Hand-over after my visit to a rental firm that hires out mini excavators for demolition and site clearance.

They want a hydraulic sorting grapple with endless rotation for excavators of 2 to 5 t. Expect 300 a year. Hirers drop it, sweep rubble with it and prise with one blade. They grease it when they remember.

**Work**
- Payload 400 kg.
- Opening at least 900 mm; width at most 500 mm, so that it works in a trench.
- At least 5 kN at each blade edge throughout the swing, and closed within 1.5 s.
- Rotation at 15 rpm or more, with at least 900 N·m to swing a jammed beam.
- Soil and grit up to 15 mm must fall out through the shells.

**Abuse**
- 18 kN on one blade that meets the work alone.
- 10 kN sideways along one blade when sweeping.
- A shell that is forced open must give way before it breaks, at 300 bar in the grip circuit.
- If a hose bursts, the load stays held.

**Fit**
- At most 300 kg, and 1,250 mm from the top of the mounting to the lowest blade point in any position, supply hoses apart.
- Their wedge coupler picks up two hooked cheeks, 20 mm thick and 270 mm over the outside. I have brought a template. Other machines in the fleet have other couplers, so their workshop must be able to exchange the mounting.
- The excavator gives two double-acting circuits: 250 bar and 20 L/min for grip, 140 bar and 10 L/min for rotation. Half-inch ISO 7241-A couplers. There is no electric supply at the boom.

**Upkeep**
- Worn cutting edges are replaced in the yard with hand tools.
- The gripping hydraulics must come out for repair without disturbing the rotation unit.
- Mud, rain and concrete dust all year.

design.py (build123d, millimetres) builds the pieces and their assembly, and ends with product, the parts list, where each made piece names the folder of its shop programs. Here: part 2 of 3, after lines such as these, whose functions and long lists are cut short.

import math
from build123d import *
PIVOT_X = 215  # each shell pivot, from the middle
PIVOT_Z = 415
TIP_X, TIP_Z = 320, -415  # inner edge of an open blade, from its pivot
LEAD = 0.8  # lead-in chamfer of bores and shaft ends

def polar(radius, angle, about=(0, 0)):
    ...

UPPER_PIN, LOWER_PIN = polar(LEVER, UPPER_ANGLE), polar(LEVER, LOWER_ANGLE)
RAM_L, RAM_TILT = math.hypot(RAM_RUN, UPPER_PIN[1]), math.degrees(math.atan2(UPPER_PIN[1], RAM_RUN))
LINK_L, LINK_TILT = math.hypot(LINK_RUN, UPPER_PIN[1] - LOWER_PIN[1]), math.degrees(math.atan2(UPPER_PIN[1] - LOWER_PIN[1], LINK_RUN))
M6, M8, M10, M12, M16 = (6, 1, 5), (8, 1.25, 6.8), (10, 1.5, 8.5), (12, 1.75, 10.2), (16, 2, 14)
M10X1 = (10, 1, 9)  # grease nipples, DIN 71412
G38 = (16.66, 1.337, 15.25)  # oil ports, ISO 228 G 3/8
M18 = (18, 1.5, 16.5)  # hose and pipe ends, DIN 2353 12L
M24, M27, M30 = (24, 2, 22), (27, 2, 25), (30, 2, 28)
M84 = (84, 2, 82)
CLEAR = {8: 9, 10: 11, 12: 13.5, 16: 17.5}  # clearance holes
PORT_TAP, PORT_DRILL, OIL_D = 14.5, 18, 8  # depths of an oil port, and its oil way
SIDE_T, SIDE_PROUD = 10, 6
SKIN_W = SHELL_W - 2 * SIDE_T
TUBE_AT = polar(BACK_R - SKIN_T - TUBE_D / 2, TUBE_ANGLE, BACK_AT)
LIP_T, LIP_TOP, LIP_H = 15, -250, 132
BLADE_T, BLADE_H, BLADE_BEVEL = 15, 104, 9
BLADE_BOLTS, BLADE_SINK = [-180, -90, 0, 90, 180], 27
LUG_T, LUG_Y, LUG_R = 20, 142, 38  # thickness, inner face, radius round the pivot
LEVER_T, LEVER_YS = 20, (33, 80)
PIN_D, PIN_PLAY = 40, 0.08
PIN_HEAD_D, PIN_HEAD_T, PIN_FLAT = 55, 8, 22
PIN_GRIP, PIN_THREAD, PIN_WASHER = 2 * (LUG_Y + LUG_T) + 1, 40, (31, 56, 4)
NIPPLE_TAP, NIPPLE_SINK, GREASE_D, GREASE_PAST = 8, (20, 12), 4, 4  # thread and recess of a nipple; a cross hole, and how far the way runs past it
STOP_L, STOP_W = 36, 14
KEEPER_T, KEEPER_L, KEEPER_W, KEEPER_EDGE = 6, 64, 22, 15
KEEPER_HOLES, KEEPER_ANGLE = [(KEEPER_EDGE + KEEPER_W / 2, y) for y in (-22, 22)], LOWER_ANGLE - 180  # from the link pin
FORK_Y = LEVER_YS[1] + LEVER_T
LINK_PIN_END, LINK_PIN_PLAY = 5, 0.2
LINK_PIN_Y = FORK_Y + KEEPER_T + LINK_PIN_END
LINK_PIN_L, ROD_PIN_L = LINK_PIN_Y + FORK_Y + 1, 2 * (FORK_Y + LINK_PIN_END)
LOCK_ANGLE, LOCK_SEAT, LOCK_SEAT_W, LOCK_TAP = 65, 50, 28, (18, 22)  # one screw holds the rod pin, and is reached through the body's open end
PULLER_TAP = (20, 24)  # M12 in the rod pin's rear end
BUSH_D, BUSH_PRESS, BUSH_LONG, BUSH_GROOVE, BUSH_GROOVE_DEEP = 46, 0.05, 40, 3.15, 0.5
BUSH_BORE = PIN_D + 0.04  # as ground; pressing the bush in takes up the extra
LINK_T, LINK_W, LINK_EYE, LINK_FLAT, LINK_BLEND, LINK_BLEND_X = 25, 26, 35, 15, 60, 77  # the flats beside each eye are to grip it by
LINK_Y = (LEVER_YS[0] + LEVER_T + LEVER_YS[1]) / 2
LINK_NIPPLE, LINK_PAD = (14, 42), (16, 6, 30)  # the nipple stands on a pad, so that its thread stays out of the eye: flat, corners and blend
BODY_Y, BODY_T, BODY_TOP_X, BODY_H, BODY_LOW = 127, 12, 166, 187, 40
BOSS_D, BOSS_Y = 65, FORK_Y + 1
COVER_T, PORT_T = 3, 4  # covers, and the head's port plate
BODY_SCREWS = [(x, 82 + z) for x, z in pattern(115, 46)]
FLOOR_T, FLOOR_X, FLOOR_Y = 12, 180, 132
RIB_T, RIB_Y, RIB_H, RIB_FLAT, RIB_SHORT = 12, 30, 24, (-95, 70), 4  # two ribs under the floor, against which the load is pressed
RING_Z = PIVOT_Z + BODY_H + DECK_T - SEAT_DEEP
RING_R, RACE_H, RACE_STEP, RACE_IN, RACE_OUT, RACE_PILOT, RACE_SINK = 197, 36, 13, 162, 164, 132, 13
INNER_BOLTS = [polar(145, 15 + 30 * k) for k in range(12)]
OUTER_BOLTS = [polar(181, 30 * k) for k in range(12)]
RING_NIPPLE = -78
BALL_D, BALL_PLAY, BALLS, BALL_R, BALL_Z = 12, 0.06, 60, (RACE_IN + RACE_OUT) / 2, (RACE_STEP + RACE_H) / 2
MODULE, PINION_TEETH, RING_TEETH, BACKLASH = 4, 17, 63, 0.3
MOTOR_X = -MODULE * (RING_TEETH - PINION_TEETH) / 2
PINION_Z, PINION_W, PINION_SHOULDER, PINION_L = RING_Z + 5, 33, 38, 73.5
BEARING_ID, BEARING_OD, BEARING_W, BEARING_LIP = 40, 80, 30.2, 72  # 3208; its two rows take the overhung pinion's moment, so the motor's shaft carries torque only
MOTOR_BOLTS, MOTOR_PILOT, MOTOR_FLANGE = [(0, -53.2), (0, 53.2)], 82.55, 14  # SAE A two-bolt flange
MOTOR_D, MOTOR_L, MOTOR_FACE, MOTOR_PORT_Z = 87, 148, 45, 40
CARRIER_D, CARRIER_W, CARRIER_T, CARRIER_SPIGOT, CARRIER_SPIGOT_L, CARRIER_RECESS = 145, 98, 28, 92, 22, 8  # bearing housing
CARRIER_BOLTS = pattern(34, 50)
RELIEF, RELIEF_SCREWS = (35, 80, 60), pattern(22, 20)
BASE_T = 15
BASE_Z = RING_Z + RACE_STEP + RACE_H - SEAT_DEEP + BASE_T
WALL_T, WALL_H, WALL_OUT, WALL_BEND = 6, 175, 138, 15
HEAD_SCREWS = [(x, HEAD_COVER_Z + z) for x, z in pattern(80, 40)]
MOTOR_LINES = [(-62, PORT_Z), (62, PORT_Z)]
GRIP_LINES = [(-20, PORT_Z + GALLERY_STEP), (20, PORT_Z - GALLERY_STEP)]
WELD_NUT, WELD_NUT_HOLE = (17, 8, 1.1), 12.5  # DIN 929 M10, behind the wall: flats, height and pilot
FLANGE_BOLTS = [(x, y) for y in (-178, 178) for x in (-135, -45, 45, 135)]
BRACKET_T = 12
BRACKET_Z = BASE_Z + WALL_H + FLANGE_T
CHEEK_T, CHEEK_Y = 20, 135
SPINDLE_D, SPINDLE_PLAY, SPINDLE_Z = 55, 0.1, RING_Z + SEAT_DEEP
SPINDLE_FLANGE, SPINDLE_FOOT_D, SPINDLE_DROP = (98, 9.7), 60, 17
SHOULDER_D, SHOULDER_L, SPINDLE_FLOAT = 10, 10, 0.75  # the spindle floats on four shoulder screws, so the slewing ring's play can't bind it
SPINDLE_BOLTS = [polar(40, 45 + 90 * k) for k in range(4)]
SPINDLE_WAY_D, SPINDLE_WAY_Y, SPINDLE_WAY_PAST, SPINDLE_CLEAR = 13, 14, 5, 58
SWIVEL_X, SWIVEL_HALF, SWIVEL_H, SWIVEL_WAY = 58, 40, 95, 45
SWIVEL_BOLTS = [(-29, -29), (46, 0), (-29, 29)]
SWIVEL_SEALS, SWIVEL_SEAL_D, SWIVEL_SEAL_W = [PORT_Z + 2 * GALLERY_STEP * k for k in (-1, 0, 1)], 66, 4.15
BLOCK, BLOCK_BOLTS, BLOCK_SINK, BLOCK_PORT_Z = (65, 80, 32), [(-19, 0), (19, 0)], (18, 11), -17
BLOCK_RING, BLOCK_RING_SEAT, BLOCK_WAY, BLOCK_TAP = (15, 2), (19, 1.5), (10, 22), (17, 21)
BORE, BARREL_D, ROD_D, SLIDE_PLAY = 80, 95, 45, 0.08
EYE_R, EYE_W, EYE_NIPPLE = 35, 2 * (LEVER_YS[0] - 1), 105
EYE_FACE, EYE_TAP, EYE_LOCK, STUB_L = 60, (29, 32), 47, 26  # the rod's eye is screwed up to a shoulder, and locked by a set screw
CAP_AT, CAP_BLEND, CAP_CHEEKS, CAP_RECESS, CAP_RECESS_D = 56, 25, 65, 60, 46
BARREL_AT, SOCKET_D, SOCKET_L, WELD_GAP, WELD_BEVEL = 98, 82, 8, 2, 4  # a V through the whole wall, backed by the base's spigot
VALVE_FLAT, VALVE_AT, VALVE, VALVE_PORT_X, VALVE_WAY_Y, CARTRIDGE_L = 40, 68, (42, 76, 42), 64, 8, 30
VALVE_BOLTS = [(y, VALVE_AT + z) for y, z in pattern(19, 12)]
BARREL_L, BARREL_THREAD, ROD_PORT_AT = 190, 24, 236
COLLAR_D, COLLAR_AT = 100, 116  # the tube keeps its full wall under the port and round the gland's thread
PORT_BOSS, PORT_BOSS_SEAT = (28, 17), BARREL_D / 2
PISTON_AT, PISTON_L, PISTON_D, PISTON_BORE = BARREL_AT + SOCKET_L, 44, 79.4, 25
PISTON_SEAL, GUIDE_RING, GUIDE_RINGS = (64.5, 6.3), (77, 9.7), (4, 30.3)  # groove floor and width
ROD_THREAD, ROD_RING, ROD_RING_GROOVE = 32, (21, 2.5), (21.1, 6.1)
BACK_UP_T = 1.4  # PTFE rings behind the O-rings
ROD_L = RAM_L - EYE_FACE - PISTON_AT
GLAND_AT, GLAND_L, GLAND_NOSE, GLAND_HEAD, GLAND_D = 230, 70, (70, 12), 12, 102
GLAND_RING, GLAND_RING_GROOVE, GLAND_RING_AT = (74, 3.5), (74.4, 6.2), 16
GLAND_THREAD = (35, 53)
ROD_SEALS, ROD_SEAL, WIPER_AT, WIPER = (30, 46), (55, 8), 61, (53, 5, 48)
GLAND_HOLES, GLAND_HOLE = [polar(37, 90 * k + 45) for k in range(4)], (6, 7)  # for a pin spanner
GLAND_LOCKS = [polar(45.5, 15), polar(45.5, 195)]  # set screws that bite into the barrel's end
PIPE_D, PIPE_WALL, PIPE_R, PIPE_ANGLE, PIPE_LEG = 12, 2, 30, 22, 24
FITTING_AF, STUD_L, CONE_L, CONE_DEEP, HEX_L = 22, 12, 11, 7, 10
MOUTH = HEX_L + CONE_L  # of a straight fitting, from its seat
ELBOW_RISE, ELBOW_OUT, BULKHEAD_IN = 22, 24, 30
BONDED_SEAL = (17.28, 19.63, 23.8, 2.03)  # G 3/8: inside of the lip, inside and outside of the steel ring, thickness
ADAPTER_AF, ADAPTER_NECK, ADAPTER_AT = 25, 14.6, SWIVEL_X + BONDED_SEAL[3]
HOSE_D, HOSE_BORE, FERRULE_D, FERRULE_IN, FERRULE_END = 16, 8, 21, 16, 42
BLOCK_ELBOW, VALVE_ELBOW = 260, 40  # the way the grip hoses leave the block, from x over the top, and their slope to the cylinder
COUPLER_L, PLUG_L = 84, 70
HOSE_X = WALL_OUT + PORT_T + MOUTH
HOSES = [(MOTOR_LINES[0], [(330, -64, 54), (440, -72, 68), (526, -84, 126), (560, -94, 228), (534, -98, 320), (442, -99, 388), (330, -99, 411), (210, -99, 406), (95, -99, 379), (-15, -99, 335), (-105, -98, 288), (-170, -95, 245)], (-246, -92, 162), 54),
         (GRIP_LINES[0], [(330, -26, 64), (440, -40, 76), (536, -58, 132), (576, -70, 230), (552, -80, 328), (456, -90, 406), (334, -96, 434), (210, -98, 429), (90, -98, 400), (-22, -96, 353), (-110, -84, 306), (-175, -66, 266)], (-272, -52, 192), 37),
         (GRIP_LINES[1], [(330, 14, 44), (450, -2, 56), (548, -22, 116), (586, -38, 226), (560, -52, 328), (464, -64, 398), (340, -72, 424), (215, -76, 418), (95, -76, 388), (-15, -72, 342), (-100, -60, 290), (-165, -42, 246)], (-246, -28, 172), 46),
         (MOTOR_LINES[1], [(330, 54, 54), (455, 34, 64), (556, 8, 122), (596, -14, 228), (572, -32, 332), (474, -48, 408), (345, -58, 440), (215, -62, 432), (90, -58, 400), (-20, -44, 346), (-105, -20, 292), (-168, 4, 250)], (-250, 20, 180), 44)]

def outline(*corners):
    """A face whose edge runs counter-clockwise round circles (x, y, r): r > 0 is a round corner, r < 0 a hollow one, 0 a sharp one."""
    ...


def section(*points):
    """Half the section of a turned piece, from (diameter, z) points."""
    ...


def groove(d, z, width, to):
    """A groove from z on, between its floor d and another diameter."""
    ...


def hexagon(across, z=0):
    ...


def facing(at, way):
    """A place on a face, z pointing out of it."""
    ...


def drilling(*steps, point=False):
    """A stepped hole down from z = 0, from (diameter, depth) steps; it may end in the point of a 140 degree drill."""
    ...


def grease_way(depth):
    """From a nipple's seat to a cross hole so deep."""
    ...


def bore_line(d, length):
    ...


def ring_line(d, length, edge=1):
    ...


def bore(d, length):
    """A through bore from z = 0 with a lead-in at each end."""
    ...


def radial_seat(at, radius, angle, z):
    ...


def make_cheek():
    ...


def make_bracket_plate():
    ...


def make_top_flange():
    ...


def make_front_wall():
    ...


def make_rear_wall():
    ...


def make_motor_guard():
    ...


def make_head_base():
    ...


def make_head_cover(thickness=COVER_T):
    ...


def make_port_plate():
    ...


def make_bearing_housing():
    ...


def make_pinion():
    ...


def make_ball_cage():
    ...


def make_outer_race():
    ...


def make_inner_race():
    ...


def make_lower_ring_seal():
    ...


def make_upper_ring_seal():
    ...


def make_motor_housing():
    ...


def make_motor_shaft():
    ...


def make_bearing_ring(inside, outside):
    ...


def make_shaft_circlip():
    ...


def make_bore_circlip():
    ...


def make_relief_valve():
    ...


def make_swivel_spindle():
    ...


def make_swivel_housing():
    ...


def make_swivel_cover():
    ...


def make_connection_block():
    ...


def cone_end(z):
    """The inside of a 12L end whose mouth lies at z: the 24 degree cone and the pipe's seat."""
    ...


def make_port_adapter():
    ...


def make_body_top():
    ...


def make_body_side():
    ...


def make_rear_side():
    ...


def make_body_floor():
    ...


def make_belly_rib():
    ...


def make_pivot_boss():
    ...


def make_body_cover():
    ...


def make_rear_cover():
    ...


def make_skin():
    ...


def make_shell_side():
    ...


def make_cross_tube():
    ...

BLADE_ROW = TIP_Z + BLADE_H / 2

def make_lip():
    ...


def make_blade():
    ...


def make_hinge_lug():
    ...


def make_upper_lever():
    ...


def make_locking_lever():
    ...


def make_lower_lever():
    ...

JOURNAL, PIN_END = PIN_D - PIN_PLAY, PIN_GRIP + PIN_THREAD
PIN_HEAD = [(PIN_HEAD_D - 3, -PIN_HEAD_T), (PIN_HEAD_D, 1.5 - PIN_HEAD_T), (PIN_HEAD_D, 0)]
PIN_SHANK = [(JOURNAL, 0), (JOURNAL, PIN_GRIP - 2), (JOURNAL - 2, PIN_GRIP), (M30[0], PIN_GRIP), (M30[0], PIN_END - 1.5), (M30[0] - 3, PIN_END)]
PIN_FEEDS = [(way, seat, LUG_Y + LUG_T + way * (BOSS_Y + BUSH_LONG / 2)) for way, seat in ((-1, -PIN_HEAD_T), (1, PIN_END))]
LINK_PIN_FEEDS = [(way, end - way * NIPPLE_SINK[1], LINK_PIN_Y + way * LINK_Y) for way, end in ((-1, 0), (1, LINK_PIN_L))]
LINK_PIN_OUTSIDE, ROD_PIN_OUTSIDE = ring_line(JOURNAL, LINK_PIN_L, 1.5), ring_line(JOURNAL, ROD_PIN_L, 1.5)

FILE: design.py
LOCK_Z = LINK_PIN_END + LEVER_T / 2


def make_main_pin():
    with BuildPart() as pin:
        revolve(section((0, -PIN_HEAD_T), *PIN_HEAD, *PIN_SHANK, (0, PIN_END)), Axis.Z)
        with Locations((PIN_FLAT, 0, 0)):
            Box(PIN_HEAD_D, PIN_HEAD_D, PIN_HEAD_T, align=(Align.MIN, Align.CENTER, Align.MAX), mode=Mode.SUBTRACT)
        for way, seat, z in PIN_FEEDS:
            with Locations(facing((0, 0, seat), (0, 0, way))):
                add(grease_way(abs(seat - z)), mode=Mode.SUBTRACT)
            with Locations(facing((0, PIN_D / 2, z), (0, 1, 0))):
                add(drilling((GREASE_D, PIN_D / 2)), mode=Mode.SUBTRACT)
    return pin.part


def make_pin_stop():
    with BuildPart() as stop:
        with BuildSketch():
            RectangleRounded(STOP_W, STOP_L, 2)
        extrude(amount=PIN_HEAD_T)
    return stop.part


def make_link_pin():
    with BuildPart() as pin:
        revolve(section((0, 0), *LINK_PIN_OUTSIDE, (0, LINK_PIN_L)), Axis.Z)
        with Locations((KEEPER_EDGE - LINK_PIN_PLAY, 0, LINK_PIN_END + KEEPER_T / 2)):
            Box(PIN_D, PIN_D, KEEPER_T + 2 * LINK_PIN_PLAY, align=(Align.MIN, Align.CENTER, Align.CENTER), mode=Mode.SUBTRACT)
        for way, seat, z in LINK_PIN_FEEDS:
            with Locations(facing((0, 0, seat + way * NIPPLE_SINK[1]), (0, 0, way))):
                add(drilling(NIPPLE_SINK), mode=Mode.SUBTRACT)
            with Locations(facing((0, 0, seat), (0, 0, way))):
                add(grease_way(abs(seat - z)), mode=Mode.SUBTRACT)
            with Locations(facing((PIN_D / 2, 0, z), (1, 0, 0))):
                add(drilling((GREASE_D, PIN_D / 2)), mode=Mode.SUBTRACT)
    return pin.part


def make_rod_pin():
    with BuildPart() as pin:  # for the rod's eye and the links' upper ones
        revolve(section((0, 0), *ROD_PIN_OUTSIDE, (0, ROD_PIN_L)), Axis.Z)
        with Locations(facing((PIN_D / 2, 0, LOCK_Z), (1, 0, 0))):
            add(drilling((M10[0], LOCK_TAP[0]), (M10[2], LOCK_TAP[1])), mode=Mode.SUBTRACT)
        with Locations((0, 0, ROD_PIN_L)):
            add(drilling((M12[0], PULLER_TAP[0]), (M12[2], PULLER_TAP[1])), mode=Mode.SUBTRACT)
    return pin.part


def make_keeper():
    with BuildPart() as keeper:  # the pin stands at the origin
        with BuildSketch():
            with Locations((KEEPER_EDGE + KEEPER_W / 2, 0)):
                RectangleRounded(KEEPER_W, KEEPER_L, 5)
            with Locations(*KEEPER_HOLES):
                Circle(CLEAR[8] / 2, mode=Mode.SUBTRACT)
        extrude(amount=KEEPER_T)
    return keeper.part


def bush_lines(length):
    """The outside of a bush, and the grooves in which grease runs round outside and inside it."""
    d, middle = BUSH_D + BUSH_PRESS, (length - BUSH_GROOVE) / 2
    return [(d - 1, 0), (d, 1.5), (d, length - 0.5), (d - 1, length)], (BUSH_D - 2 * BUSH_GROOVE_DEEP, middle, BUSH_GROOVE), (PIN_D + 2 * BUSH_GROOVE_DEEP, middle, BUSH_GROOVE)


def bush(length, fed_from_outside=True):
    outside, outer_groove, inner_groove = bush_lines(length)
    with BuildPart() as sleeve:
        revolve(section(*outside, *bore_line(BUSH_BORE, length)[::-1]), Axis.Z)
        revolve(groove(*inner_groove, 0), Axis.Z, mode=Mode.SUBTRACT)
        if fed_from_outside:
            revolve(groove(*outer_groove, 2 * BUSH_D), Axis.Z, mode=Mode.SUBTRACT)
            with Locations(facing((outside[1][0] / 2, 0, length / 2), (1, 0, 0))):
                add(drilling((GREASE_D, BUSH_D / 2)), mode=Mode.SUBTRACT)
    return sleeve.part


def make_long_bush():
    return bush(BUSH_LONG, fed_from_outside=False)


def make_short_bush():
    return bush(LINK_T)


def make_eye_bush():
    return bush(EYE_W)


LINK_EYES, LINK_WAY = [(0, 0), (LINK_L, 0)], LINK_NIPPLE[1] - 10


def make_link():
    (x, y), (flat, corner, blend), neck = LINK_NIPPLE, LINK_PAD, LINK_W / 2 + LINK_BLEND
    flat_end = (LINK_L - LINK_FLAT, 0, LINK_EYE)
    with BuildPart() as link:
        extrude(outline((0, 0, LINK_EYE), (LINK_FLAT, 0, LINK_EYE), (LINK_BLEND_X, -neck, -LINK_BLEND), (LINK_L - LINK_BLEND_X, -neck, -LINK_BLEND), flat_end, (LINK_L, 0, LINK_EYE), flat_end,
                        (LINK_L - LINK_BLEND_X, neck, -LINK_BLEND), (2 * blend, LINK_W / 2 + blend, -blend), (x + flat / 2, y - corner, corner), (x - flat / 2, y - corner, corner)), amount=LINK_T)
        with Locations(*LINK_EYES):
            add(bore(BUSH_D, LINK_T), mode=Mode.SUBTRACT)
        with Locations(facing((x, y, LINK_T / 2), (0, 1, 0))):
            add(drilling((M10X1[0], NIPPLE_TAP), (M10X1[2], NIPPLE_TAP + 2), (GREASE_D, LINK_WAY)), mode=Mode.SUBTRACT)
    return link.part


# ================================================================ cylinder
EYE_SIDE = Plane.XZ.offset(-EYE_W / 2)  # an eye's pin lies along y, and z points into the cylinder
EYE_SEAT = EYE_SIDE.location * radial_seat((0, 0), EYE_R, 90 - EYE_NIPPLE, EYE_W / 2)


def eye_holes():
    """The seat of an eye's bush, and its nipple's hole."""
    with BuildPart() as holes:
        with Locations(EYE_SIDE):
            add(bore(BUSH_D, EYE_W))
        with Locations(EYE_SEAT):
            add(drilling((M10X1[0], EYE_R)))
    return holes.part


def make_cylinder_eye():
    with BuildPart() as eye:
        with BuildSketch(EYE_SIDE):
            add(outline((0, 0, EYE_R), (EYE_R, EYE_FACE, 0), (-EYE_R, EYE_FACE, 0)))
        extrude(amount=EYE_W)
        add(eye_holes(), mode=Mode.SUBTRACT)
        with Locations((0, 0, EYE_FACE)):
            add(drilling((M27[0], EYE_TAP[0]), (M27[2], EYE_TAP[1])), mode=Mode.SUBTRACT)
        with Locations(facing((EYE_R, 0, EYE_LOCK), (1, 0, 0))):
            add(drilling((M8[0], EYE_R)), mode=Mode.SUBTRACT)
    return eye.part


CAP_OUTSIDE = [(BARREL_D, -EYE_R), (BARREL_D, BARREL_AT - WELD_GAP - WELD_BEVEL), (SOCKET_D - 0.1, BARREL_AT - WELD_GAP), (SOCKET_D - 0.1, PISTON_AT - 0.4), (SOCKET_D - 0.9, PISTON_AT)]
VALVE_FLAT_END, VALVE_TAP, VALVE_WAY_D = VALVE_AT + VALVE[2] / 2 + 1, (13, 16), 7
CAP_INSIDE = [(CAP_RECESS_D + 6, PISTON_AT), (CAP_RECESS_D, PISTON_AT - 3), (CAP_RECESS_D, CAP_RECESS)]


def make_cylinder_base():
    blend, end = (EYE_R + CAP_BLEND, CAP_AT - CAP_BLEND), PISTON_AT + 1
    with BuildPart() as base:  # in one piece with its eye
        revolve(section((0, -EYE_R), *CAP_OUTSIDE, *CAP_INSIDE, (0, CAP_RECESS)), Axis.Z)
        with BuildSketch(Plane.XZ):
            add(outline((0, 0, EYE_R), (*blend, -CAP_BLEND), (BORE, CAP_AT, 0), (BORE, end, 0), (-BORE, end, 0), (-BORE, CAP_AT, 0), (-blend[0], blend[1], -CAP_BLEND)))
        extrude(amount=BORE, both=True, mode=Mode.INTERSECT)
        with Locations(*((0, side * (EYE_W + BORE) / 2, CAP_CHEEKS) for side in (-1, 1))):  # room for the levers
            Box(BARREL_D, BORE, BARREL_L, align=(Align.CENTER, Align.CENTER, Align.MAX), mode=Mode.SUBTRACT)
        add(eye_holes(), mode=Mode.SUBTRACT)
        with Locations((VALVE_FLAT, 0, VALVE_FLAT_END)):
            Box(BARREL_D, BARREL_D, BARREL_AT, align=(Align.MIN, Align.CENTER, Align.MAX), mode=Mode.SUBTRACT)
        with Locations(*(facing((VALVE_FLAT, y, z), (1, 0, 0)) for y, z in VALVE_BOLTS)):
            add(drilling((M8[0], VALVE_TAP[0]), (M8[2], VALVE_TAP[1])), mode=Mode.SUBTRACT)
        with Locations(facing((VALVE_FLAT, VALVE_WAY_Y, VALVE_AT), (1, 0, 0))):
            add(drilling((VALVE_WAY_D, VALVE_FLAT)), mode=Mode.SUBTRACT)
    return base.part


BARREL_RELIEF = (M84[0] + 0.6, BARREL_L - BARREL_THREAD - 4.15, 4.15)
BARREL_OUTSIDE = [(SOCKET_D + 2, 0), (BARREL_D, WELD_BEVEL), (BARREL_D, COLLAR_AT - 5), (COLLAR_D, COLLAR_AT), (COLLAR_D, BARREL_L - 0.5), (COLLAR_D - 1, BARREL_L)]
BARREL_INSIDE = [(M84[0] + 1, BARREL_L), (M84[0], BARREL_L - 0.5), (M84[0], BARREL_RELIEF[1]), (M84[2], BARREL_RELIEF[1]), (BORE, BARREL_RELIEF[1] - 4), (BORE, SOCKET_L), (SOCKET_D, SOCKET_L), (SOCKET_D, 0)]
PORT_SPOT = PORT_BOSS[0] + 0.5


def make_cylinder_barrel():
    with BuildPart() as barrel:
        revolve(section(*BARREL_OUTSIDE, *BARREL_INSIDE), Axis.Z)
        revolve(groove(*BARREL_RELIEF, 0), Axis.Z, mode=Mode.SUBTRACT)
        with Locations(facing((COLLAR_D / 2, 0, ROD_PORT_AT - BARREL_AT), (1, 0, 0))):
            add(drilling((PORT_SPOT, COLLAR_D / 2 - PORT_BOSS_SEAT), (OIL_D, COLLAR_D / 2)), mode=Mode.SUBTRACT)
    return barrel.part


PORT_BOSS_OUTSIDE = [(PORT_BOSS[0], 0), *ring_line(*PORT_BOSS)[2:]]


def make_port_boss():
    with BuildPart() as boss:
        revolve(section((G38[2], 0), *PORT_BOSS_OUTSIDE, (G38[2], PORT_BOSS[1])), Axis.Z)
        with Locations((0, 0, PORT_BOSS[1])):
            add(drilling((G38[0], PORT_TAP)), mode=Mode.SUBTRACT)
    return boss.part


ROD_RING_AT, ROD_END = PISTON_L / 2, ROD_L + STUB_L
ROD_OUTSIDE = [(M24[0] - 3, -ROD_THREAD), (M24[0], 1.5 - ROD_THREAD), (M24[0], 2), (PISTON_BORE - 0.05, 4), (PISTON_BORE - 0.05, PISTON_L), (ROD_D - 3, PISTON_L),
               (ROD_D - SLIDE_PLAY, PISTON_L + 4), (ROD_D - SLIDE_PLAY, ROD_L - 0.5), (ROD_D - SLIDE_PLAY - 1, ROD_L), (M27[0], ROD_L), (M27[0], ROD_END - 1.5), (M27[0] - 3, ROD_END)]
ROD_GROOVES = [(21, 2 - 4.15, 4.15), (ROD_RING_GROOVE[0], ROD_RING_AT - ROD_RING_GROOVE[1] / 2, ROD_RING_GROOVE[1]), (24, ROD_L, 4.15)]


def make_piston_rod():
    with BuildPart() as rod:
        revolve(section((0, -ROD_THREAD), *ROD_OUTSIDE, (0, ROD_END)), Axis.Z)
        for sizes in ROD_GROOVES:
            revolve(groove(*sizes, ROD_D), Axis.Z, mode=Mode.SUBTRACT)
    return rod.part


PISTON_GROOVES = [(PISTON_SEAL[0], (PISTON_L - PISTON_SEAL[1]) / 2, PISTON_SEAL[1])] + [(GUIDE_RING[0], z, GUIDE_RING[1]) for z in GUIDE_RINGS]


def make_piston():
    with BuildPart() as piston:
        revolve(section(*ring_line(PISTON_D, PISTON_L), *bore_line(PISTON_BORE, PISTON_L)[::-1]), Axis.Z)
        for sizes in PISTON_GROOVES:
            revolve(groove(*sizes, BORE), Axis.Z, mode=Mode.SUBTRACT)
    return piston.part


GLAND_NECK = GLAND_L - GLAND_HEAD
GLAND_OUTSIDE = [(GLAND_NOSE[0] - 2, 0), (GLAND_NOSE[0], 1), GLAND_NOSE, (BORE - SLIDE_PLAY - 2, GLAND_NOSE[1]), (BORE - SLIDE_PLAY, GLAND_NOSE[1] + 1), (BORE - SLIDE_PLAY, GLAND_THREAD[0] - 2),
                 (M84[0], GLAND_THREAD[0]), (M84[0], GLAND_NECK), (GLAND_D, GLAND_NECK), (GLAND_D, GLAND_L - 1), (GLAND_D - 2, GLAND_L)]
GLAND_GROOVES = [(GLAND_RING_GROOVE[0], GLAND_RING_AT, GLAND_RING_GROOVE[1]), (81, GLAND_THREAD[1], GLAND_NECK - GLAND_THREAD[1])]
GLAND_SEAL_GROOVES = [(ROD_SEAL[0], z, ROD_SEAL[1]) for z in ROD_SEALS] + [(WIPER[0], WIPER_AT, WIPER[1])]
GLAND_INSIDE = [(WIPER[2], GLAND_L), (WIPER[2], WIPER_AT), (ROD_D, WIPER_AT), (ROD_D, LEAD), (ROD_D + 2 * LEAD, 0)]


def make_gland():
    with BuildPart() as gland:
        revolve(section(*GLAND_OUTSIDE, *GLAND_INSIDE), Axis.Z)
        for sizes in GLAND_GROOVES:
            revolve(groove(*sizes, BARREL_D), Axis.Z, mode=Mode.SUBTRACT)
        for sizes in GLAND_SEAL_GROOVES:
            revolve(groove(*sizes, 0), Axis.Z, mode=Mode.SUBTRACT)
        with Locations(*((*p, GLAND_L) for p in GLAND_HOLES)):
            add(drilling(GLAND_HOLE), mode=Mode.SUBTRACT)
        with Locations(*GLAND_LOCKS):
            Hole(M6[0] / 2)
    return gland.part


def make_overcentre_valve():
    high, wide, long = VALVE
    x = VALVE_PORT_X - VALVE_FLAT
    with BuildPart() as valve:  # its flange face lies at x = 0
        Box(high, wide, long, align=(Align.MIN, Align.CENTER, Align.CENTER))
        with BuildSketch(Plane.XY.offset(-long / 2)):  # the two cartridges
            with Locations((x + 2, -17), (x + 2, 17)):
                RegularPolygon(11, 6, major_radius=False)
        extrude(amount=-CARTRIDGE_L)
        with Locations(*(facing((high, y, z - VALVE_AT), (1, 0, 0)) for y, z in VALVE_BOLTS)):
            add(drilling((CLEAR[8], high)), mode=Mode.SUBTRACT)
        for side, depth in ((1, wide / 2 - VALVE_WAY_Y + 4), (-1, wide / 2)):
            with Locations(facing((x, side * wide / 2, 0), (0, side, 0))):
                add(drilling((G38[0], STUD_L + 1), (OIL_D, depth)), mode=Mode.SUBTRACT)
        with Locations(facing((x, 0, long / 2), (0, 0, 1))):
            add(drilling((G38[0], STUD_L + 1)), mode=Mode.SUBTRACT)
        with Locations(facing((x, -4, long / 2), (0, 0, 1))):
            add(drilling((OIL_D - 1, long / 2)), mode=Mode.SUBTRACT)
        with Locations(facing((0, VALVE_WAY_Y, 0), (-1, 0, 0))):
            add(drilling((OIL_D - 1, x), (14, 1.5)), mode=Mode.SUBTRACT)
    return valve.part


PIPE_AT = VALVE_AT + VALVE[2] / 2 + MOUTH - CONE_DEEP
PIPE_RISE = PORT_BOSS_SEAT + PORT_BOSS[1] + ELBOW_RISE - VALVE_PORT_X
PIPE_RUN = ROD_PORT_AT - ELBOW_OUT + CONE_DEEP - PIPE_AT
PIPE_SLANT = (PIPE_RISE - 2 * (PIPE_R - polar(PIPE_R, PIPE_ANGLE)[0])) / polar(1, PIPE_ANGLE)[1]
PIPE_TAIL = PIPE_RUN - PIPE_LEG - 2 * polar(PIPE_R, PIPE_ANGLE)[1] - polar(PIPE_SLANT, PIPE_ANGLE)[0]


def make_rod_pipe():
    with BuildPart() as pipe:
        with BuildLine(Plane.XZ) as path:
            Line((0, 0), (0, PIPE_LEG))
            JernArc((0, PIPE_LEG), (0, 1), PIPE_R, -PIPE_ANGLE)
            knee = polar(PIPE_R, 180 - PIPE_ANGLE, (PIPE_R, PIPE_LEG))
            Line(knee, polar(PIPE_SLANT, 90 - PIPE_ANGLE, knee))
            JernArc(polar(PIPE_SLANT, 90 - PIPE_ANGLE, knee), polar(1, 90 - PIPE_ANGLE), PIPE_R, PIPE_ANGLE)
            Line((PIPE_RISE, PIPE_RUN - PIPE_TAIL), (PIPE_RISE, PIPE_RUN))
        with BuildSketch():
            Circle(PIPE_D / 2)
            Circle(PIPE_D / 2 - PIPE_WALL, mode=Mode.SUBTRACT)
        sweep(path=path.line)
    return pipe.part


# ================================================================ seals
def make_o_ring(inside, cord):
    with BuildPart() as ring:
        Torus((inside + cord) / 2, cord / 2)
    return ring.part


def make_plain_ring(inside, outside, width):
    """A washer, or a glide seal as fitted."""
    with BuildPart() as ring:
        revolve(groove(inside, 0, width, outside), Axis.Z)
    return ring.part


def make_guide_ring():
    with BuildPart() as ring:
        revolve(groove(GUIDE_RING[0], 0, GUIDE_RING[1] - 0.2, BORE - 0.06), Axis.Z, 357)
    return ring.part


def make_back_up_ring(inside, outside):
    with BuildPart() as ring:  # slit, so that it springs into its groove
        revolve(groove(inside, 0, BACK_UP_T, outside - SLIDE_PLAY / 2), Axis.Z, 359)
    return ring.part


def make_rod_seal():
    r, w, high = ROD_D / 2, (ROD_SEAL[0] - ROD_D) / 2, ROD_SEAL[1] - 1
    half = [(0.3, 1), (0.04, 1), (-0.1, 0.82), (0.05, 0.4), (0.02, 0.06), (0.07, 0)]
    with BuildPart() as seal:  # a U-cup, its heel on z = 0, its lips as they stand before fitting
        with BuildSketch(Plane.XZ) as cup:
            Polygon(*((r + x * w, z * high) for x, z in [(0.5, 0.55), *half, *((1 - x, z) for x, z in half[::-1])]), align=None)
            fillet(cup.vertices().sort_by_distance((r + w / 2, 0.55 * high, 0))[0], 0.1 * w)
        revolve(axis=Axis.Z)
    return seal.part


def make_wiper():
    outside, high, neck = WIPER
    with BuildPart() as wiper:
        revolve(section((ROD_D + 1, 0), (outside, 0), (outside, high), (neck, high), (neck, high + 4), (ROD_D - 0.9, high + 5.5), (ROD_D - 0.9, high + 4.5), (ROD_D + 1, high)), Axis.Z)
    return wiper.part


def make_bonded_seal_lip():
    inside, web, _, thick = BONDED_SEAL
    steps = [(ADAPTER_NECK, 0.43 * thick), (inside, 0.43 * thick), (inside, 0.3 * thick), (inside + 0.6, -0.3), (inside + 1.2, -0.3), (web - 0.02, 0)]
    with BuildPart() as lip:  # as it stands before tightening; its thin web centres it on the adapter's neck
        revolve(section(*steps, *((d, thick - z) for d, z in steps[::-1])), Axis.Z)
    return lip.part


# ================================================================ fittings and hoses
def make_stud_coupling():
    with BuildPart() as coupling:
        extrude(hexagon(FITTING_AF), amount=HEX_L)
        revolve(section((0, -STUD_L), (G38[0], -STUD_L), (G38[0], 0), (M18[0], 0), (M18[0], MOUTH), (0, MOUTH)), Axis.Z)
        revolve(section((0, MOUTH), *cone_end(MOUTH), (OIL_D, -STUD_L), (0, -STUD_L)), Axis.Z, mode=Mode.SUBTRACT)
    return coupling.part


def make_stud_elbow():
    outlet = Plane(origin=(0, 0, ELBOW_RISE), z_dir=(1, 0, 0))
    with BuildPart() as elbow:  # it can be set to any angle; the outlet points along x
        extrude(hexagon(FITTING_AF), amount=8)
        revolve(section((0, -STUD_L), (G38[0], -STUD_L), (G38[0], ELBOW_RISE), (0, ELBOW_RISE)), Axis.Z)
        with Locations(outlet):
            Box(19, 19, 19)
            Cylinder(M18[0] / 2, ELBOW_OUT, align=(Align.CENTER, Align.CENTER, Align.MIN))
        revolve(outlet * section((0, ELBOW_OUT), *cone_end(ELBOW_OUT), (OIL_D, -5), (0, -5)), Axis(outlet.origin, outlet.z_dir), mode=Mode.SUBTRACT)
        with Locations((0, 0, ELBOW_RISE)):
            add(drilling((OIL_D - 0.5, ELBOW_RISE + STUD_L)), mode=Mode.SUBTRACT)
    return elbow.part


def make_bulkhead_union():
    with BuildPart() as union:
        extrude(hexagon(FITTING_AF + 2), amount=HEX_L)
        revolve(groove(0, -BULKHEAD_IN, BULKHEAD_IN + MOUTH, M18[0]), Axis.Z)
        revolve(section((0, MOUTH), *cone_end(MOUTH), *((d, -z) for d, z in cone_end(BULKHEAD_IN)[::-1]), (0, -BULKHEAD_IN)), Axis.Z, mode=Mode.SUBTRACT)
    return union.part


def make_bulkhead_nut():
    with BuildPart() as nut:
        extrude(hexagon(FITTING_AF + 2), amount=6)
        Hole(M18[0] / 2)
    return nut.part


def make_pipe_nut():
    with BuildPart() as nut:  # with its cutting ring; the fitting's mouth lies at z = 0
        extrude(hexagon(FITTING_AF, -9), amount=16)
        add(drilling((M18[0], 9)), mode=Mode.SUBTRACT)
        Hole(PIPE_D / 2)
    return nut.part


def make_hose_end():
    with BuildPart() as end:  # swivel nut and crimped ferrule; the fitting's mouth lies at z = 0
        extrude(hexagon(FITTING_AF, -9), amount=16)
        revolve(section((0, 7), (14, 7), (14, 12), (FERRULE_D - 2, 12), (FERRULE_D, 13), (FERRULE_D, 20), (FERRULE_D - 1, 21), (FERRULE_D - 1, FERRULE_END - 6), (FERRULE_D, FERRULE_END - 5), (FERRULE_D, FERRULE_END),
                        (HOSE_D, FERRULE_END), (HOSE_D, FERRULE_IN), (0, FERRULE_IN)), Axis.Z)
        add(drilling((M18[0], 9)), mode=Mode.SUBTRACT)
        Hole(HOSE_BORE / 2 - 0.5)
    return end.part


def hose_tail(k):
    """The far end of a supply hose, from the head's base, z pointing back into the hose."""
    _, _, at, slope = HOSES[k]
    x, z = polar(1, slope)
    return Plane(origin=at, x_dir=(0, 1, 0), z_dir=(x, 0, z))


def make_supply_hose(k):
    (y, z), through, _, _ = HOSES[k]
    tail, straight = hose_tail(k), FERRULE_END + 4
    with BuildPart() as hose:
        with BuildLine() as path:
            first = Line((HOSE_X + FERRULE_IN, y, z), (HOSE_X + straight, y, z))
            last = Line(tail.offset(straight).origin, tail.offset(FERRULE_IN).origin)
            Spline(first @ 1, *through, last @ 0, tangents=(first % 1, last % 0))
        with BuildSketch(Plane(origin=first @ 0, z_dir=first % 0)):
            Circle(HOSE_D / 2)
            Circle(HOSE_BORE / 2, mode=Mode.SUBTRACT)
        sweep(path=path.line)
    return hose.part


def make_coupler_socket():
    with BuildPart() as socket:  # ISO 7241-A, half inch
        extrude(hexagon(27, CONE_L + 3), amount=14)
        revolve(section((0, 0), (M18[0], 0), (M18[0], 28), (32, 28), (32, 45), (38, 46), (38, 52), (36, 53), (38, 54), (38, 58), (36, 59), (36, 70), (38, 71), (38, COUPLER_L - 3), (32, COUPLER_L - 2),
                        (32, COUPLER_L), (20.5, COUPLER_L), (20.5, COUPLER_L - 26), (0, COUPLER_L - 26)), Axis.Z)
        Hole(OIL_D / 2)
    return socket.part


def make_coupler_plug():
    with BuildPart() as plug:  # ISO 7241-A, half inch
        extrude(hexagon(27, CONE_L + 3), amount=26)
        revolve(section((0, 0), (M18[0], 0), (M18[0], 40), (20.5, 40), (20.5, 50), (18, 51), (18, 54), (20.5, 55), (20.5, PLUG_L - 1), (18.5, PLUG_L), (0, PLUG_L)), Axis.Z)
        Hole(OIL_D / 2)
    return plug.part


def make_dust_cap():
    with BuildPart() as cap:  # z = 0 is the plug's nose
        revolve(section((20, -26), (30, -26), (30, 3), (35, 4), (35, 7), (0, 7), (0, 0), (20, 0)), Axis.Z)
    return cap.part


def make_dust_plug():
    with BuildPart() as plug:  # z = 0 is the socket's mouth
        revolve(section((14, -18), (21, -18), (21, 0), (40, 0), (40, 5), (0, 5), (0, 0), (14, 0)), Axis.Z)
    return plug.part


def make_grease_nipple():
    with BuildPart() as nipple:
        revolve(section((0, -5.5), (8.8, -5.5), (10, -4.9), (10, 0), (6, 0), (6, 3), (4.9, 4.4), (4.9, 5.8), (6.5, 6.8), (6.5, 7.9), (3.2, 10.5), (0, 10.5)), Axis.Z)
        with BuildSketch():
            RegularPolygon(5.5, 6, major_radius=False, rotation=30)
        extrude(amount=3)
        with Locations((0, 0, 10.5)):
            Cylinder(1, 1, mode=Mode.SUBTRACT)
            with Locations((0, 0, -0.9)):
                Sphere(0.9)  # the ball that closes it
        with Locations((0, 0, 3)):
            add(drilling((2.5, 8.5)), mode=Mode.SUBTRACT)
    return nipple.part


def make_nipple_cap():
    with BuildPart() as cap:
        revolve(section((6.2, 3.5), (12, 3.5), (12, 5), (10, 5), (10, 10.3), (8, 11.3), (0, 11.3), (0, 10.5), (6.2, 10.5)), Axis.Z)
    return cap.part


# ================================================================ screws, nuts and washers
def make_cap_screw(d, length):
    head, key = {8: (13, 6), 10: (16, 8), 12: (18, 10), 16: (24, 14)}[d]
    with BuildPart() as screw:
        revolve(section((0, -length), (d - 1.2, -length), (d, 0.6 - length), (d, 0), (head, 0), (head, 0.9 * d), (head - 0.2 * d, d), (0, d)), Axis.Z)
        extrude(hexagon(key, d), amount=-0.55 * d, mode=Mode.SUBTRACT)
    return screw.part


def make_hex_screw(d, length, across, high):
    with BuildPart() as screw:
        extrude(hexagon(across), amount=high)
        add(drilling((d, length)))
        chamfer(screw.edges().group_by(Axis.Z)[0], 0.6)
    return screw.part


def make_shoulder_screw():
    with BuildPart() as screw:  # ISO 7379; its shoulder seats on z = 0
        revolve(section((0, -13), (6.5, -13), (8, -12.25), (8, -2.8), (6.25, -2.8), (6.25, 0), (SHOULDER_D - 0.6, 0), (SHOULDER_D, 0.3), (SHOULDER_D, SHOULDER_L - 2), (SHOULDER_D - 0.6, SHOULDER_L - 2),
                        (SHOULDER_D - 0.6, SHOULDER_L), (16, SHOULDER_L), (16, SHOULDER_L + 6.36), (14.72, SHOULDER_L + 7), (0, SHOULDER_L + 7)), Axis.Z)
        extrude(hexagon(5, SHOULDER_L + 7), amount=-4.2, mode=Mode.SUBTRACT)
    return screw.part


def make_set_screw(d, length):
    with BuildPart() as screw:
        revolve(section((0, -length), (0.8 * d, -length), (d, 0.1 * d - length), (d, 0), (0, 0)), Axis.Z)
        extrude(hexagon(d / 2), amount=-0.65 * d, mode=Mode.SUBTRACT)
    return screw.part


def make_weld_nut():
    across, high, pilot = WELD_NUT
    with BuildPart() as nut:
        extrude(hexagon(across), amount=high)
        add(drilling((WELD_NUT_HOLE - 0.2, pilot)))
        Hole(M10[0] / 2)
    return nut.part


def make_blade_screw():
    with BuildPart() as screw:
        revolve(section((0, -50), (9.6, -50), (12, -48.8), (12, -7.44), (26.88, 0), (0, 0)), Axis.Z)
        extrude(hexagon(8), amount=-4.5, mode=Mode.SUBTRACT)
    return screw.part

LOCK_NUTS = {12: (18, 10.4, 14.9), 16: (24, 12.9, 19.1), 24: (36, 20.2, 27.1), 30: (46, 24.3, 32.6)}  # ISO 7040 and 10512, full height: flats, hexagon, over all


def make_lock_nut(d):
    across, high, over_all = LOCK_NUTS[d]
    with BuildPart() as nut:
        extrude(hexagon(across), amount=high)
        revolve(section((d, 0), (across, 0), (1.16 * across, high / 10), (1.16 * across, 0.9 * high), (across, high), (d, high)), Axis.Z, mode=Mode.INTERSECT)
        revolve(section((d, high), (0.94 * across, high), (0.8 * across, over_all), (d, over_all)), Axis.Z)
    return nut.part


if __name__ == "__main__":
    SIDES = (-1, 1)
    DOWN = Rot(180, 0, 0)

    def across(y, at=(0, 0)):
        """A plate stood upright, its thickness running from y toward the front."""
        return Pos(at[0], y, at[1]) * Rot(90, 0, 0)

    def pair(inner, thickness, at=(0, 0)):
        return [across(-inner, at), across(inner + thickness, at)]

    def spot(place, *point):
        return list((place * Pos(*point)).position)

    def way(place, *along):
        return list((Location((0, 0, 0), place.orientation) * Pos(*along)).position)

    def upright(angle):
        """A direction in the plane of x and z."""
        x, z = polar(1, angle)
        return [x, 0, z]

    HEAD, BODY = Pos(0, 0, BASE_Z), Pos(0, 0, PIVOT_Z)
    LEFT, RIGHT = Pos(-PIVOT_X, 0, PIVOT_Z) * Rot(0, 0, 180), Pos(PIVOT_X, 0, PIVOT_Z)
    SHELLS = (LEFT, RIGHT)
    FACES = (Rot(0, 0, 0), Rot(0, 0, 180))  # the rear repeats the front
    UPPER, LOWER = spot(LEFT, UPPER_PIN[0], 0, UPPER_PIN[1]), spot(RIGHT, LOWER_PIN[0], 0, LOWER_PIN[1])
    MOTOR = HEAD * Pos(MOTOR_X, 0, CARRIER_T)
    SHAFT, PINION = MOTOR * Rot(0, 0, 180), Pos(MOTOR_X, 0, PINION_Z) * Rot(0, 0, 180)
    RELIEF_AT = MOTOR * Pos(-MOTOR_FACE, 0, MOTOR_PORT_Z)
    PORT_PLATE = HEAD * Plane.YZ.offset(WALL_OUT).location
    BLOCK_AT = Pos(0, 0, SPINDLE_Z - SPINDLE_DROP)
    OUTER_RACE = Pos(0, 0, RING_Z + RACE_STEP)
    RAM = RIGHT * Rot(0, RAM_TILT - 90, 0)
    PISTON, GLAND, VALVE_SEAT = RAM * Pos(0, 0, PISTON_AT), RAM * Pos(0, 0, GLAND_AT), RAM * Pos(VALVE_FLAT, 0, VALVE_AT)
    EYES = [RAM, RAM * Pos(0, 0, RAM_L) * DOWN]
    LINKS = [Pos(*UPPER) * across(side * LINK_Y + LINK_T / 2) * Rot(0, 0, -LINK_TILT) for side in SIDES]
    BOSSES = [shell * place for shell in SHELLS for place in pair(BOSS_Y, BUSH_LONG)]
    BLADES = [shell * Plane(origin=(TIP_X, 0, BLADE_ROW), x_dir=(0, 1, 0), z_dir=(1, 0, 0)).location for shell in SHELLS]
    MAIN_PINS = [Plane(origin=(side * PIVOT_X, -LUG_Y - LUG_T, PIVOT_Z), x_dir=(side, 0, 0), z_dir=(0, 1, 0)).location for side in SIDES]
    LEVERS = [place for y in LEVER_YS for place in pair(y, LEVER_T)]
    KEEPER = Pos(*LOWER) * across(-FORK_Y) * Rot(0, 0, KEEPER_ANGLE)
    LINK_PIN = KEEPER * DOWN * Pos(0, 0, FORK_Y - LINK_PIN_Y)
    LOCK = LEFT * LEVERS[3] * radial_seat(UPPER_PIN, LOCK_SEAT, LOCK_ANGLE, LEVER_T / 2)
    ROD_PIN = Plane(origin=(UPPER[0], -ROD_PIN_L / 2, UPPER[2]), x_dir=way(LOCK, 0, 0, 1), z_dir=(0, 1, 0)).location
    COVER_SEATS = ([HEAD * face * across(-WALL_OUT - COVER_T, p) for face in FACES for p in HEAD_SCREWS] + [PORT_PLATE * Pos(*p, PORT_T) for p in HEAD_SCREWS]
                   + [BODY * face * across(-BODY_Y - COVER_T, p) for face in FACES for p in BODY_SCREWS])
    BULKHEADS = [PORT_PLATE * Pos(*p, PORT_T) for p in MOTOR_LINES]
    ELBOWS = ([RELIEF_AT * Plane(origin=(-RELIEF[0] / 2, side * RELIEF[1] / 2, 0), x_dir=(1, 0, 0), z_dir=(0, side, 0)).location for side in SIDES]
              + [BLOCK_AT * Plane(origin=(0, side * BLOCK[1] / 2, BLOCK_PORT_Z), x_dir=upright(BLOCK_ELBOW), z_dir=(0, side, 0)).location for side in SIDES]
              + [RAM * Plane(origin=(VALVE_PORT_X, side * VALVE[1] / 2, VALVE_AT), x_dir=upright(90 + VALVE_ELBOW), z_dir=(0, side, 0)).location for side in SIDES]
              + [RAM * Plane(origin=(PORT_BOSS_SEAT + PORT_BOSS[1], 0, ROD_PORT_AT), x_dir=(0, 0, -1), z_dir=(1, 0, 0)).location])
    OUTLETS = [elbow * facing((ELBOW_OUT, 0, ELBOW_RISE), (1, 0, 0)) for elbow in ELBOWS]
    VALVE_OUT = RAM * Pos(VALVE_PORT_X, 0, VALVE_AT + VALVE[2] / 2)
    TAILS = [HEAD * hose_tail(k).location for k in range(len(HOSES))]
    HOSE_ENDS = OUTLETS[:6] + [place * DOWN * Pos(0, 0, BULKHEAD_IN) for place in BULKHEADS] + [PORT_PLATE * Pos(*hose[0], PORT_T + MOUTH) for hose in HOSES] + TAILS
    NIPPLES = ([pin * facing((0, 0, seat), (0, 0, side)) for pin, feeds in [*((pin, PIN_FEEDS) for pin in MAIN_PINS), (LINK_PIN, LINK_PIN_FEEDS)] for side, seat, _ in feeds]
               + [link * facing((*LINK_NIPPLE, LINK_T / 2), (0, 1, 0)) for link in LINKS] + [eye * EYE_SEAT for eye in EYES] + [OUTER_RACE * radial_seat((0, 0), RING_R, RING_NIPPLE, RACE_H / 2)])
    WELD_NUTS = [seat * Pos(0, 0, -thickness - WALL_T) * DOWN for seat, thickness in zip(COVER_SEATS, 8 * [COVER_T] + 4 * [PORT_T])]
    SWIVEL_PORTS = [HEAD * Plane.YZ.offset(SWIVEL_X).location * Pos(*p) for p in GRIP_LINES]
    COVER_WASHER, WEDGE_WASHER, BLADE_WASHER = (10.5, 25, 4), (13, 19.5, 2.5), (13, 24, 2.5)

    def copies(piece, places):
        return [place * piece for place in places]

    dust_cap = make_dust_cap()
    assembly = Compound(children=[
        Pos(0, 0, BRACKET_Z) * make_bracket_plate(),  # Bracket plate-1
        *copies(make_cheek(), pair(CHEEK_Y - CHEEK_T, CHEEK_T, (0, BRACKET_Z + BRACKET_T))),  # Cheek
        *copies(make_cap_screw(16, 50), [Pos(*p, BRACKET_Z + BRACKET_T) for p in FLANGE_BOLTS]),  # Flange screw
        *copies(make_plain_ring(17, 30, 3), [Pos(*p, BASE_Z + WALL_H - 3) for p in FLANGE_BOLTS]),  # Flange washer
        *copies(make_lock_nut(16), [Pos(*p, BASE_Z + WALL_H - 3) * DOWN for p in FLANGE_BOLTS]),  # Flange nut
        HEAD * Pos(0, 0, WALL_H) * make_top_flange(),  # Top flange-1
        HEAD * make_front_wall(),  # Front wall-1
        HEAD * make_rear_wall(),  # Rear wall-1
        *copies(make_weld_nut(), WELD_NUTS),  # Weld nut
        HEAD * make_motor_guard(),  # Motor guard-1
        HEAD * Pos(0, 0, -BASE_T) * make_head_base(),  # Head base-1
        *copies(make_head_cover(), [HEAD * face * across(-WALL_OUT) for face in FACES]),  # Head cover
        PORT_PLATE * make_port_plate(),  # Port plate-1
        *copies(make_plain_ring(*COVER_WASHER), COVER_SEATS),  # Cover washer
        *copies(make_cap_screw(10, 25), [seat * Pos(0, 0, COVER_WASHER[2]) for seat in COVER_SEATS[:12]]),  # Head cover screw
        *copies(make_cap_screw(10, 20), [seat * Pos(0, 0, COVER_WASHER[2]) for seat in COVER_SEATS[12:]]),  # Body cover screw
        OUTER_RACE * make_outer_race(),  # Outer race-1
        Pos(0, 0, RING_Z) * Rot(0, 0, 180) * make_inner_race(),  # Inner race-1
        Pos(0, 0, RING_Z + BALL_Z) * make_ball_cage(),  # Ball cage-1
        Pos(0, 0, RING_Z) * make_lower_ring_seal(),  # Lower ring seal-1
        Pos(0, 0, RING_Z + RACE_H) * make_upper_ring_seal(),  # Upper ring seal-1
        *copies(make_cap_screw(12, 35), [OUTER_RACE * Pos(*p, RACE_SINK) * DOWN for p in OUTER_BOLTS]),  # Outer race screw
        *copies(make_cap_screw(10, 35), [Pos(*p, RING_Z + RACE_H - RACE_SINK) for p in INNER_BOLTS]),  # Inner race screw
        MOTOR * make_motor_housing(),  # Motor housing-1
        SHAFT * make_motor_shaft(),  # Motor shaft-1
        *copies(make_plain_ring(*WEDGE_WASHER), [MOTOR * Pos(*p, MOTOR_FLANGE) for p in MOTOR_BOLTS]),  # Motor washer
        *copies(make_cap_screw(12, 30), [MOTOR * Pos(*p, MOTOR_FLANGE + WEDGE_WASHER[2]) for p in MOTOR_BOLTS]),  # Motor screw
        HEAD * Pos(MOTOR_X, 0, 0) * make_bearing_housing(),  # Bearing housing-1
        *copies(make_cap_screw(10, 40), [MOTOR * Pos(*p) for p in CARRIER_BOLTS]),  # Bearing housing screw
        PINION * make_pinion(),  # Pinion-1
        PINION * Pos(0, 0, PINION_SHOULDER) * make_bearing_ring(BEARING_ID, 59.9),  # Bearing inner ring-1
        PINION * Pos(0, 0, PINION_SHOULDER) * make_bearing_ring(60.1, BEARING_OD),  # Bearing outer ring-1
        PINION * Pos(0, 0, PINION_SHOULDER + BEARING_W + 0.05) * make_shaft_circlip(),  # Shaft circlip-1
        PINION * Pos(0, 0, PINION_SHOULDER + BEARING_W + 0.05) * make_bore_circlip(),  # Bore circlip-1
        RELIEF_AT * make_relief_valve(),  # Relief valve-1
        *copies(make_cap_screw(8, 45), [RELIEF_AT * facing((-RELIEF[0], y, 4 + z), (-1, 0, 0)) for y, z in RELIEF_SCREWS]),  # Relief valve screw
        Pos(0, 0, SPINDLE_Z) * make_swivel_spindle(),  # Swivel spindle-1
        *copies(make_shoulder_screw(), [Pos(*p, SPINDLE_Z) for p in SPINDLE_BOLTS]),  # Spindle screw
        HEAD * make_swivel_housing(),  # Swivel housing-1
        *copies(make_plain_ring(SPINDLE_D - 0.8, SWIVEL_SEAL_D + 0.6, 4), [HEAD * Pos(0, 0, z - 2) for z in SWIVEL_SEALS]),  # Swivel seal
        HEAD * Pos(0, 0, SWIVEL_H) * make_swivel_cover(),  # Swivel cover-1
        *copies(make_cap_screw(8, 110), [HEAD * Pos(*p, SWIVEL_H + COVER_T) for p in SWIVEL_BOLTS]),  # Swivel screw
        *copies(make_plain_ring(*BONDED_SEAL[1:]), SWIVEL_PORTS),  # Bonded seal ring
        *copies(make_bonded_seal_lip(), SWIVEL_PORTS),  # Bonded seal lip
        *copies(make_port_adapter(), [port * Pos(0, 0, BONDED_SEAL[3]) for port in SWIVEL_PORTS]),  # Port adapter
        BLOCK_AT * make_connection_block(),  # Connection block-1
        *copies(make_o_ring(*BLOCK_RING), [BLOCK_AT * Pos(0, side * SPINDLE_WAY_Y, -BLOCK_RING_SEAT[1] / 2) for side in SIDES]),  # Block O ring
        *copies(make_cap_screw(10, 35), [BLOCK_AT * Pos(*p, BLOCK_SINK[1] - BLOCK[2]) * DOWN for p in BLOCK_BOLTS]),  # Block screw
        BODY * Pos(0, 0, BODY_H) * make_body_top(),  # Body top-1
        BODY * across(BODY_T - BODY_Y) * make_body_side(),  # Body side-1
        BODY * across(BODY_Y) * make_rear_side(),  # Rear side-1
        BODY * Pos(0, 0, -BODY_LOW - FLOOR_T) * make_body_floor(),  # Body floor-1
        *copies(make_belly_rib(), pair(RIB_Y - RIB_T / 2, RIB_T, (0, PIVOT_Z - BODY_LOW - FLOOR_T))),  # Belly rib
        *copies(make_pivot_boss(), BOSSES),  # Pivot boss
        BODY * across(-BODY_Y) * make_body_cover(),  # Body cover-1
        BODY * across(BODY_Y + COVER_T) * make_rear_cover(),  # Rear cover-1
        *copies(make_skin(), [shell * across(0) for shell in SHELLS]),  # Skin
        *copies(make_cross_tube(), [shell * across(0, TUBE_AT) for shell in SHELLS]),  # Cross tube
        *copies(make_shell_side(), [shell * place for shell in SHELLS for place in pair(SKIN_W / 2, SIDE_T)]),  # Shell side
        *copies(make_lip(), [blade * Pos(0, 0, -LIP_T) for blade in BLADES]),  # Lip
        *copies(make_blade(), BLADES),  # Blade
        *copies(make_blade_screw(), [blade * Pos(x, 0, BLADE_T - 0.06) for blade in BLADES for x in BLADE_BOLTS]),  # Blade screw
        *copies(make_plain_ring(*BLADE_WASHER), [blade * Pos(x, 0, -LIP_T) * DOWN for blade in BLADES for x in BLADE_BOLTS]),  # Blade washer
        *copies(make_lock_nut(12), [blade * Pos(x, 0, -LIP_T - BLADE_WASHER[2]) * DOWN for blade in BLADES for x in BLADE_BOLTS]),  # Blade nut
        *copies(make_hinge_lug(), [shell * place for shell in SHELLS for place in pair(LUG_Y, LUG_T)]),  # Hinge lug
        *copies(make_upper_lever(), [LEFT * place for place in LEVERS[:3]]),  # Upper lever
        LEFT * LEVERS[3] * make_locking_lever(),  # Locking lever-1
        *copies(make_lower_lever(), [RIGHT * place for place in LEVERS]),  # Lower lever
        *copies(make_main_pin(), MAIN_PINS),  # Main pin
        *copies(make_pin_stop(), [pin * Pos(PIN_FLAT + 0.3 + STOP_W / 2, 0, -PIN_HEAD_T) for pin in MAIN_PINS]),  # Pin stop
        *copies(make_plain_ring(*PIN_WASHER), [pin * Pos(0, 0, PIN_GRIP) for pin in MAIN_PINS]),  # Pin washer
        *copies(make_lock_nut(30), [pin * Pos(0, 0, PIN_GRIP + PIN_WASHER[2]) for pin in MAIN_PINS]),  # Pin nut
        ROD_PIN * make_rod_pin(),  # Rod pin-1
        LOCK * make_cap_screw(10, 45),  # Rod pin screw-1
        LINK_PIN * make_link_pin(),  # Link pin-1
        KEEPER * make_keeper(),  # Keeper-1
        *copies(make_hex_screw(8, 16, 13, 5.3), [KEEPER * Pos(*p, KEEPER_T) for p in KEEPER_HOLES]),  # Keeper screw
        *copies(make_link(), LINKS),  # Link
        *copies(make_short_bush(), [link * Pos(*eye) * Rot(0, 0, 90) for link in LINKS for eye in LINK_EYES]),  # Short bush
        *copies(make_long_bush(), BOSSES),  # Long bush
        *copies(make_eye_bush(), [eye * EYE_SIDE.location for eye in EYES]),  # Eye bush
        *copies(make_grease_nipple(), NIPPLES),  # Grease nipple
        *copies(make_nipple_cap(), NIPPLES),  # Nipple cap
        EYES[1] * make_cylinder_eye(),  # Cylinder eye-1
        EYES[1] * facing((M27[0] / 2 + 20, 0, EYE_LOCK), (1, 0, 0)) * make_set_screw(8, 20),  # Eye screw-1
        RAM * make_cylinder_base(),  # Cylinder base-1
        RAM * Pos(0, 0, BARREL_AT) * make_cylinder_barrel(),  # Cylinder barrel-1
        RAM * facing((PORT_BOSS_SEAT, 0, ROD_PORT_AT), (1, 0, 0)) * make_port_boss(),  # Port boss-1
        PISTON * make_piston_rod(),  # Piston rod-1
        PISTON * make_piston(),  # Piston-1
        PISTON * DOWN * make_lock_nut(24),  # Piston nut-1
        PISTON * Pos(0, 0, ROD_RING_AT) * make_o_ring(*ROD_RING),  # Rod O ring-1
        *copies(make_back_up_ring(ROD_RING_GROOVE[0], PISTON_BORE), [PISTON * Pos(0, 0, ROD_GROOVES[1][1] + z) for z in (0, ROD_RING_GROOVE[1] - BACK_UP_T)]),  # Rod back-up ring
        PISTON * Pos(0, 0, PISTON_GROOVES[0][1] + 0.15) * make_plain_ring(PISTON_SEAL[0] - 1, BORE + 1, PISTON_SEAL[1] - 0.3),  # Piston seal-1
        *copies(make_guide_ring(), [PISTON * Pos(0, 0, z + 0.1) for z in GUIDE_RINGS]),  # Guide ring
        GLAND * make_gland(),  # Gland-1
        *copies(make_set_screw(6, 10), [GLAND * Pos(*p, GLAND_NECK + 10) for p in GLAND_LOCKS]),  # Gland screw
        GLAND * Pos(0, 0, GLAND_RING_AT + (GLAND_RING_GROOVE[1] - BACK_UP_T) / 2) * make_o_ring(*GLAND_RING),  # Gland O ring-1
        GLAND * Pos(0, 0, GLAND_RING_AT + GLAND_RING_GROOVE[1] - BACK_UP_T) * make_back_up_ring(GLAND_RING_GROOVE[0], BORE),  # Gland back-up ring-1
        *copies(make_rod_seal(), [GLAND * Pos(0, 0, z + ROD_SEAL[1]) * DOWN for z in ROD_SEALS]),  # Rod seal
        GLAND * Pos(0, 0, WIPER_AT) * make_wiper(),  # Wiper-1
        VALVE_SEAT * make_overcentre_valve(),  # Overcentre valve-1
        VALVE_SEAT * facing((0.75, VALVE_WAY_Y, 0), (1, 0, 0)) * make_o_ring(10, 2),  # Valve O ring-1
        *copies(make_cap_screw(8, 50), [RAM * facing((VALVE_FLAT + VALVE[0], y, z), (1, 0, 0)) for y, z in VALVE_BOLTS]),  # Overcentre valve screw
        VALVE_OUT * make_stud_coupling(),  # Stud coupling-1
        RAM * Pos(VALVE_PORT_X, 0, PIPE_AT) * make_rod_pipe(),  # Rod pipe-1
        *copies(make_pipe_nut(), [VALVE_OUT * Pos(0, 0, MOUTH), OUTLETS[6]]),  # Pipe nut
        *copies(make_stud_elbow(), ELBOWS),  # Stud elbow
        *copies(make_bulkhead_union(), BULKHEADS),  # Bulkhead union
        *copies(make_bulkhead_nut(), [place * Pos(0, 0, -PORT_T) * DOWN for place in BULKHEADS]),  # Bulkhead nut
        *copies(make_hose_end(), HOSE_ENDS),  # Hose end
        HEAD * make_supply_hose(0),  # Turn left hose-1
        HEAD * make_supply_hose(1),  # Open hose-1
        HEAD * make_supply_hose(2),  # Close hose-1
        HEAD * make_supply_hose(3),  # Turn right hose-1
        *copies(make_coupler_socket(), [TAILS[k] * DOWN for k in (0, 3)]),  # Coupler socket
        *copies(make_coupler_plug(), [TAILS[k] * DOWN for k in (1, 2)]),  # Coupler plug
        *copies(make_dust_plug(), [TAILS[k] * DOWN * Pos(0, 0, COUPLER_L) for k in (0, 3)]),  # Dust plug
        TAILS[1] * DOWN * Pos(0, 0, PLUG_L) * dust_cap,  # Red dust cap-1
        TAILS[2] * DOWN * Pos(0, 0, PLUG_L) * dust_cap,  # Blue dust cap-1
    ])

    # ------------------------------------------------------------ the product
    X, Y, Z, XN, YN, ZN = [1, 0, 0], [0, 1, 0], [0, 0, 1], [-1, 0, 0], [0, -1, 0], [0, 0, -1]
    OUT, BACK, UP = way(RAM, 0, 0, 1), way(RAM, 0, 0, -1), way(RAM, 1, 0, 0)  # along and across the cylinder
    S355, WEAR, BLACK, ZINC = "structural steel S355", "wear steel 450 HB", "black gloss paint", "zinc steel"
    GRIP_BAR, SHOCK_BAR, TURN_BAR, RELIEF_BAR, GRIP_FLOW, TURN_FLOW, MOTOR_CC = 250, 300, 140, 170, 20, 10, 160
    THRUST = GRIP_BAR / 10 * math.pi * BORE**2 / 4
    TIP_FORCE, SIDE_FORCE = 18000, 10000  # on a blade that meets the work alone (an even grip is half of it), and along a blade in sweeping
    RATIO = RING_TEETH / PINION_TEETH
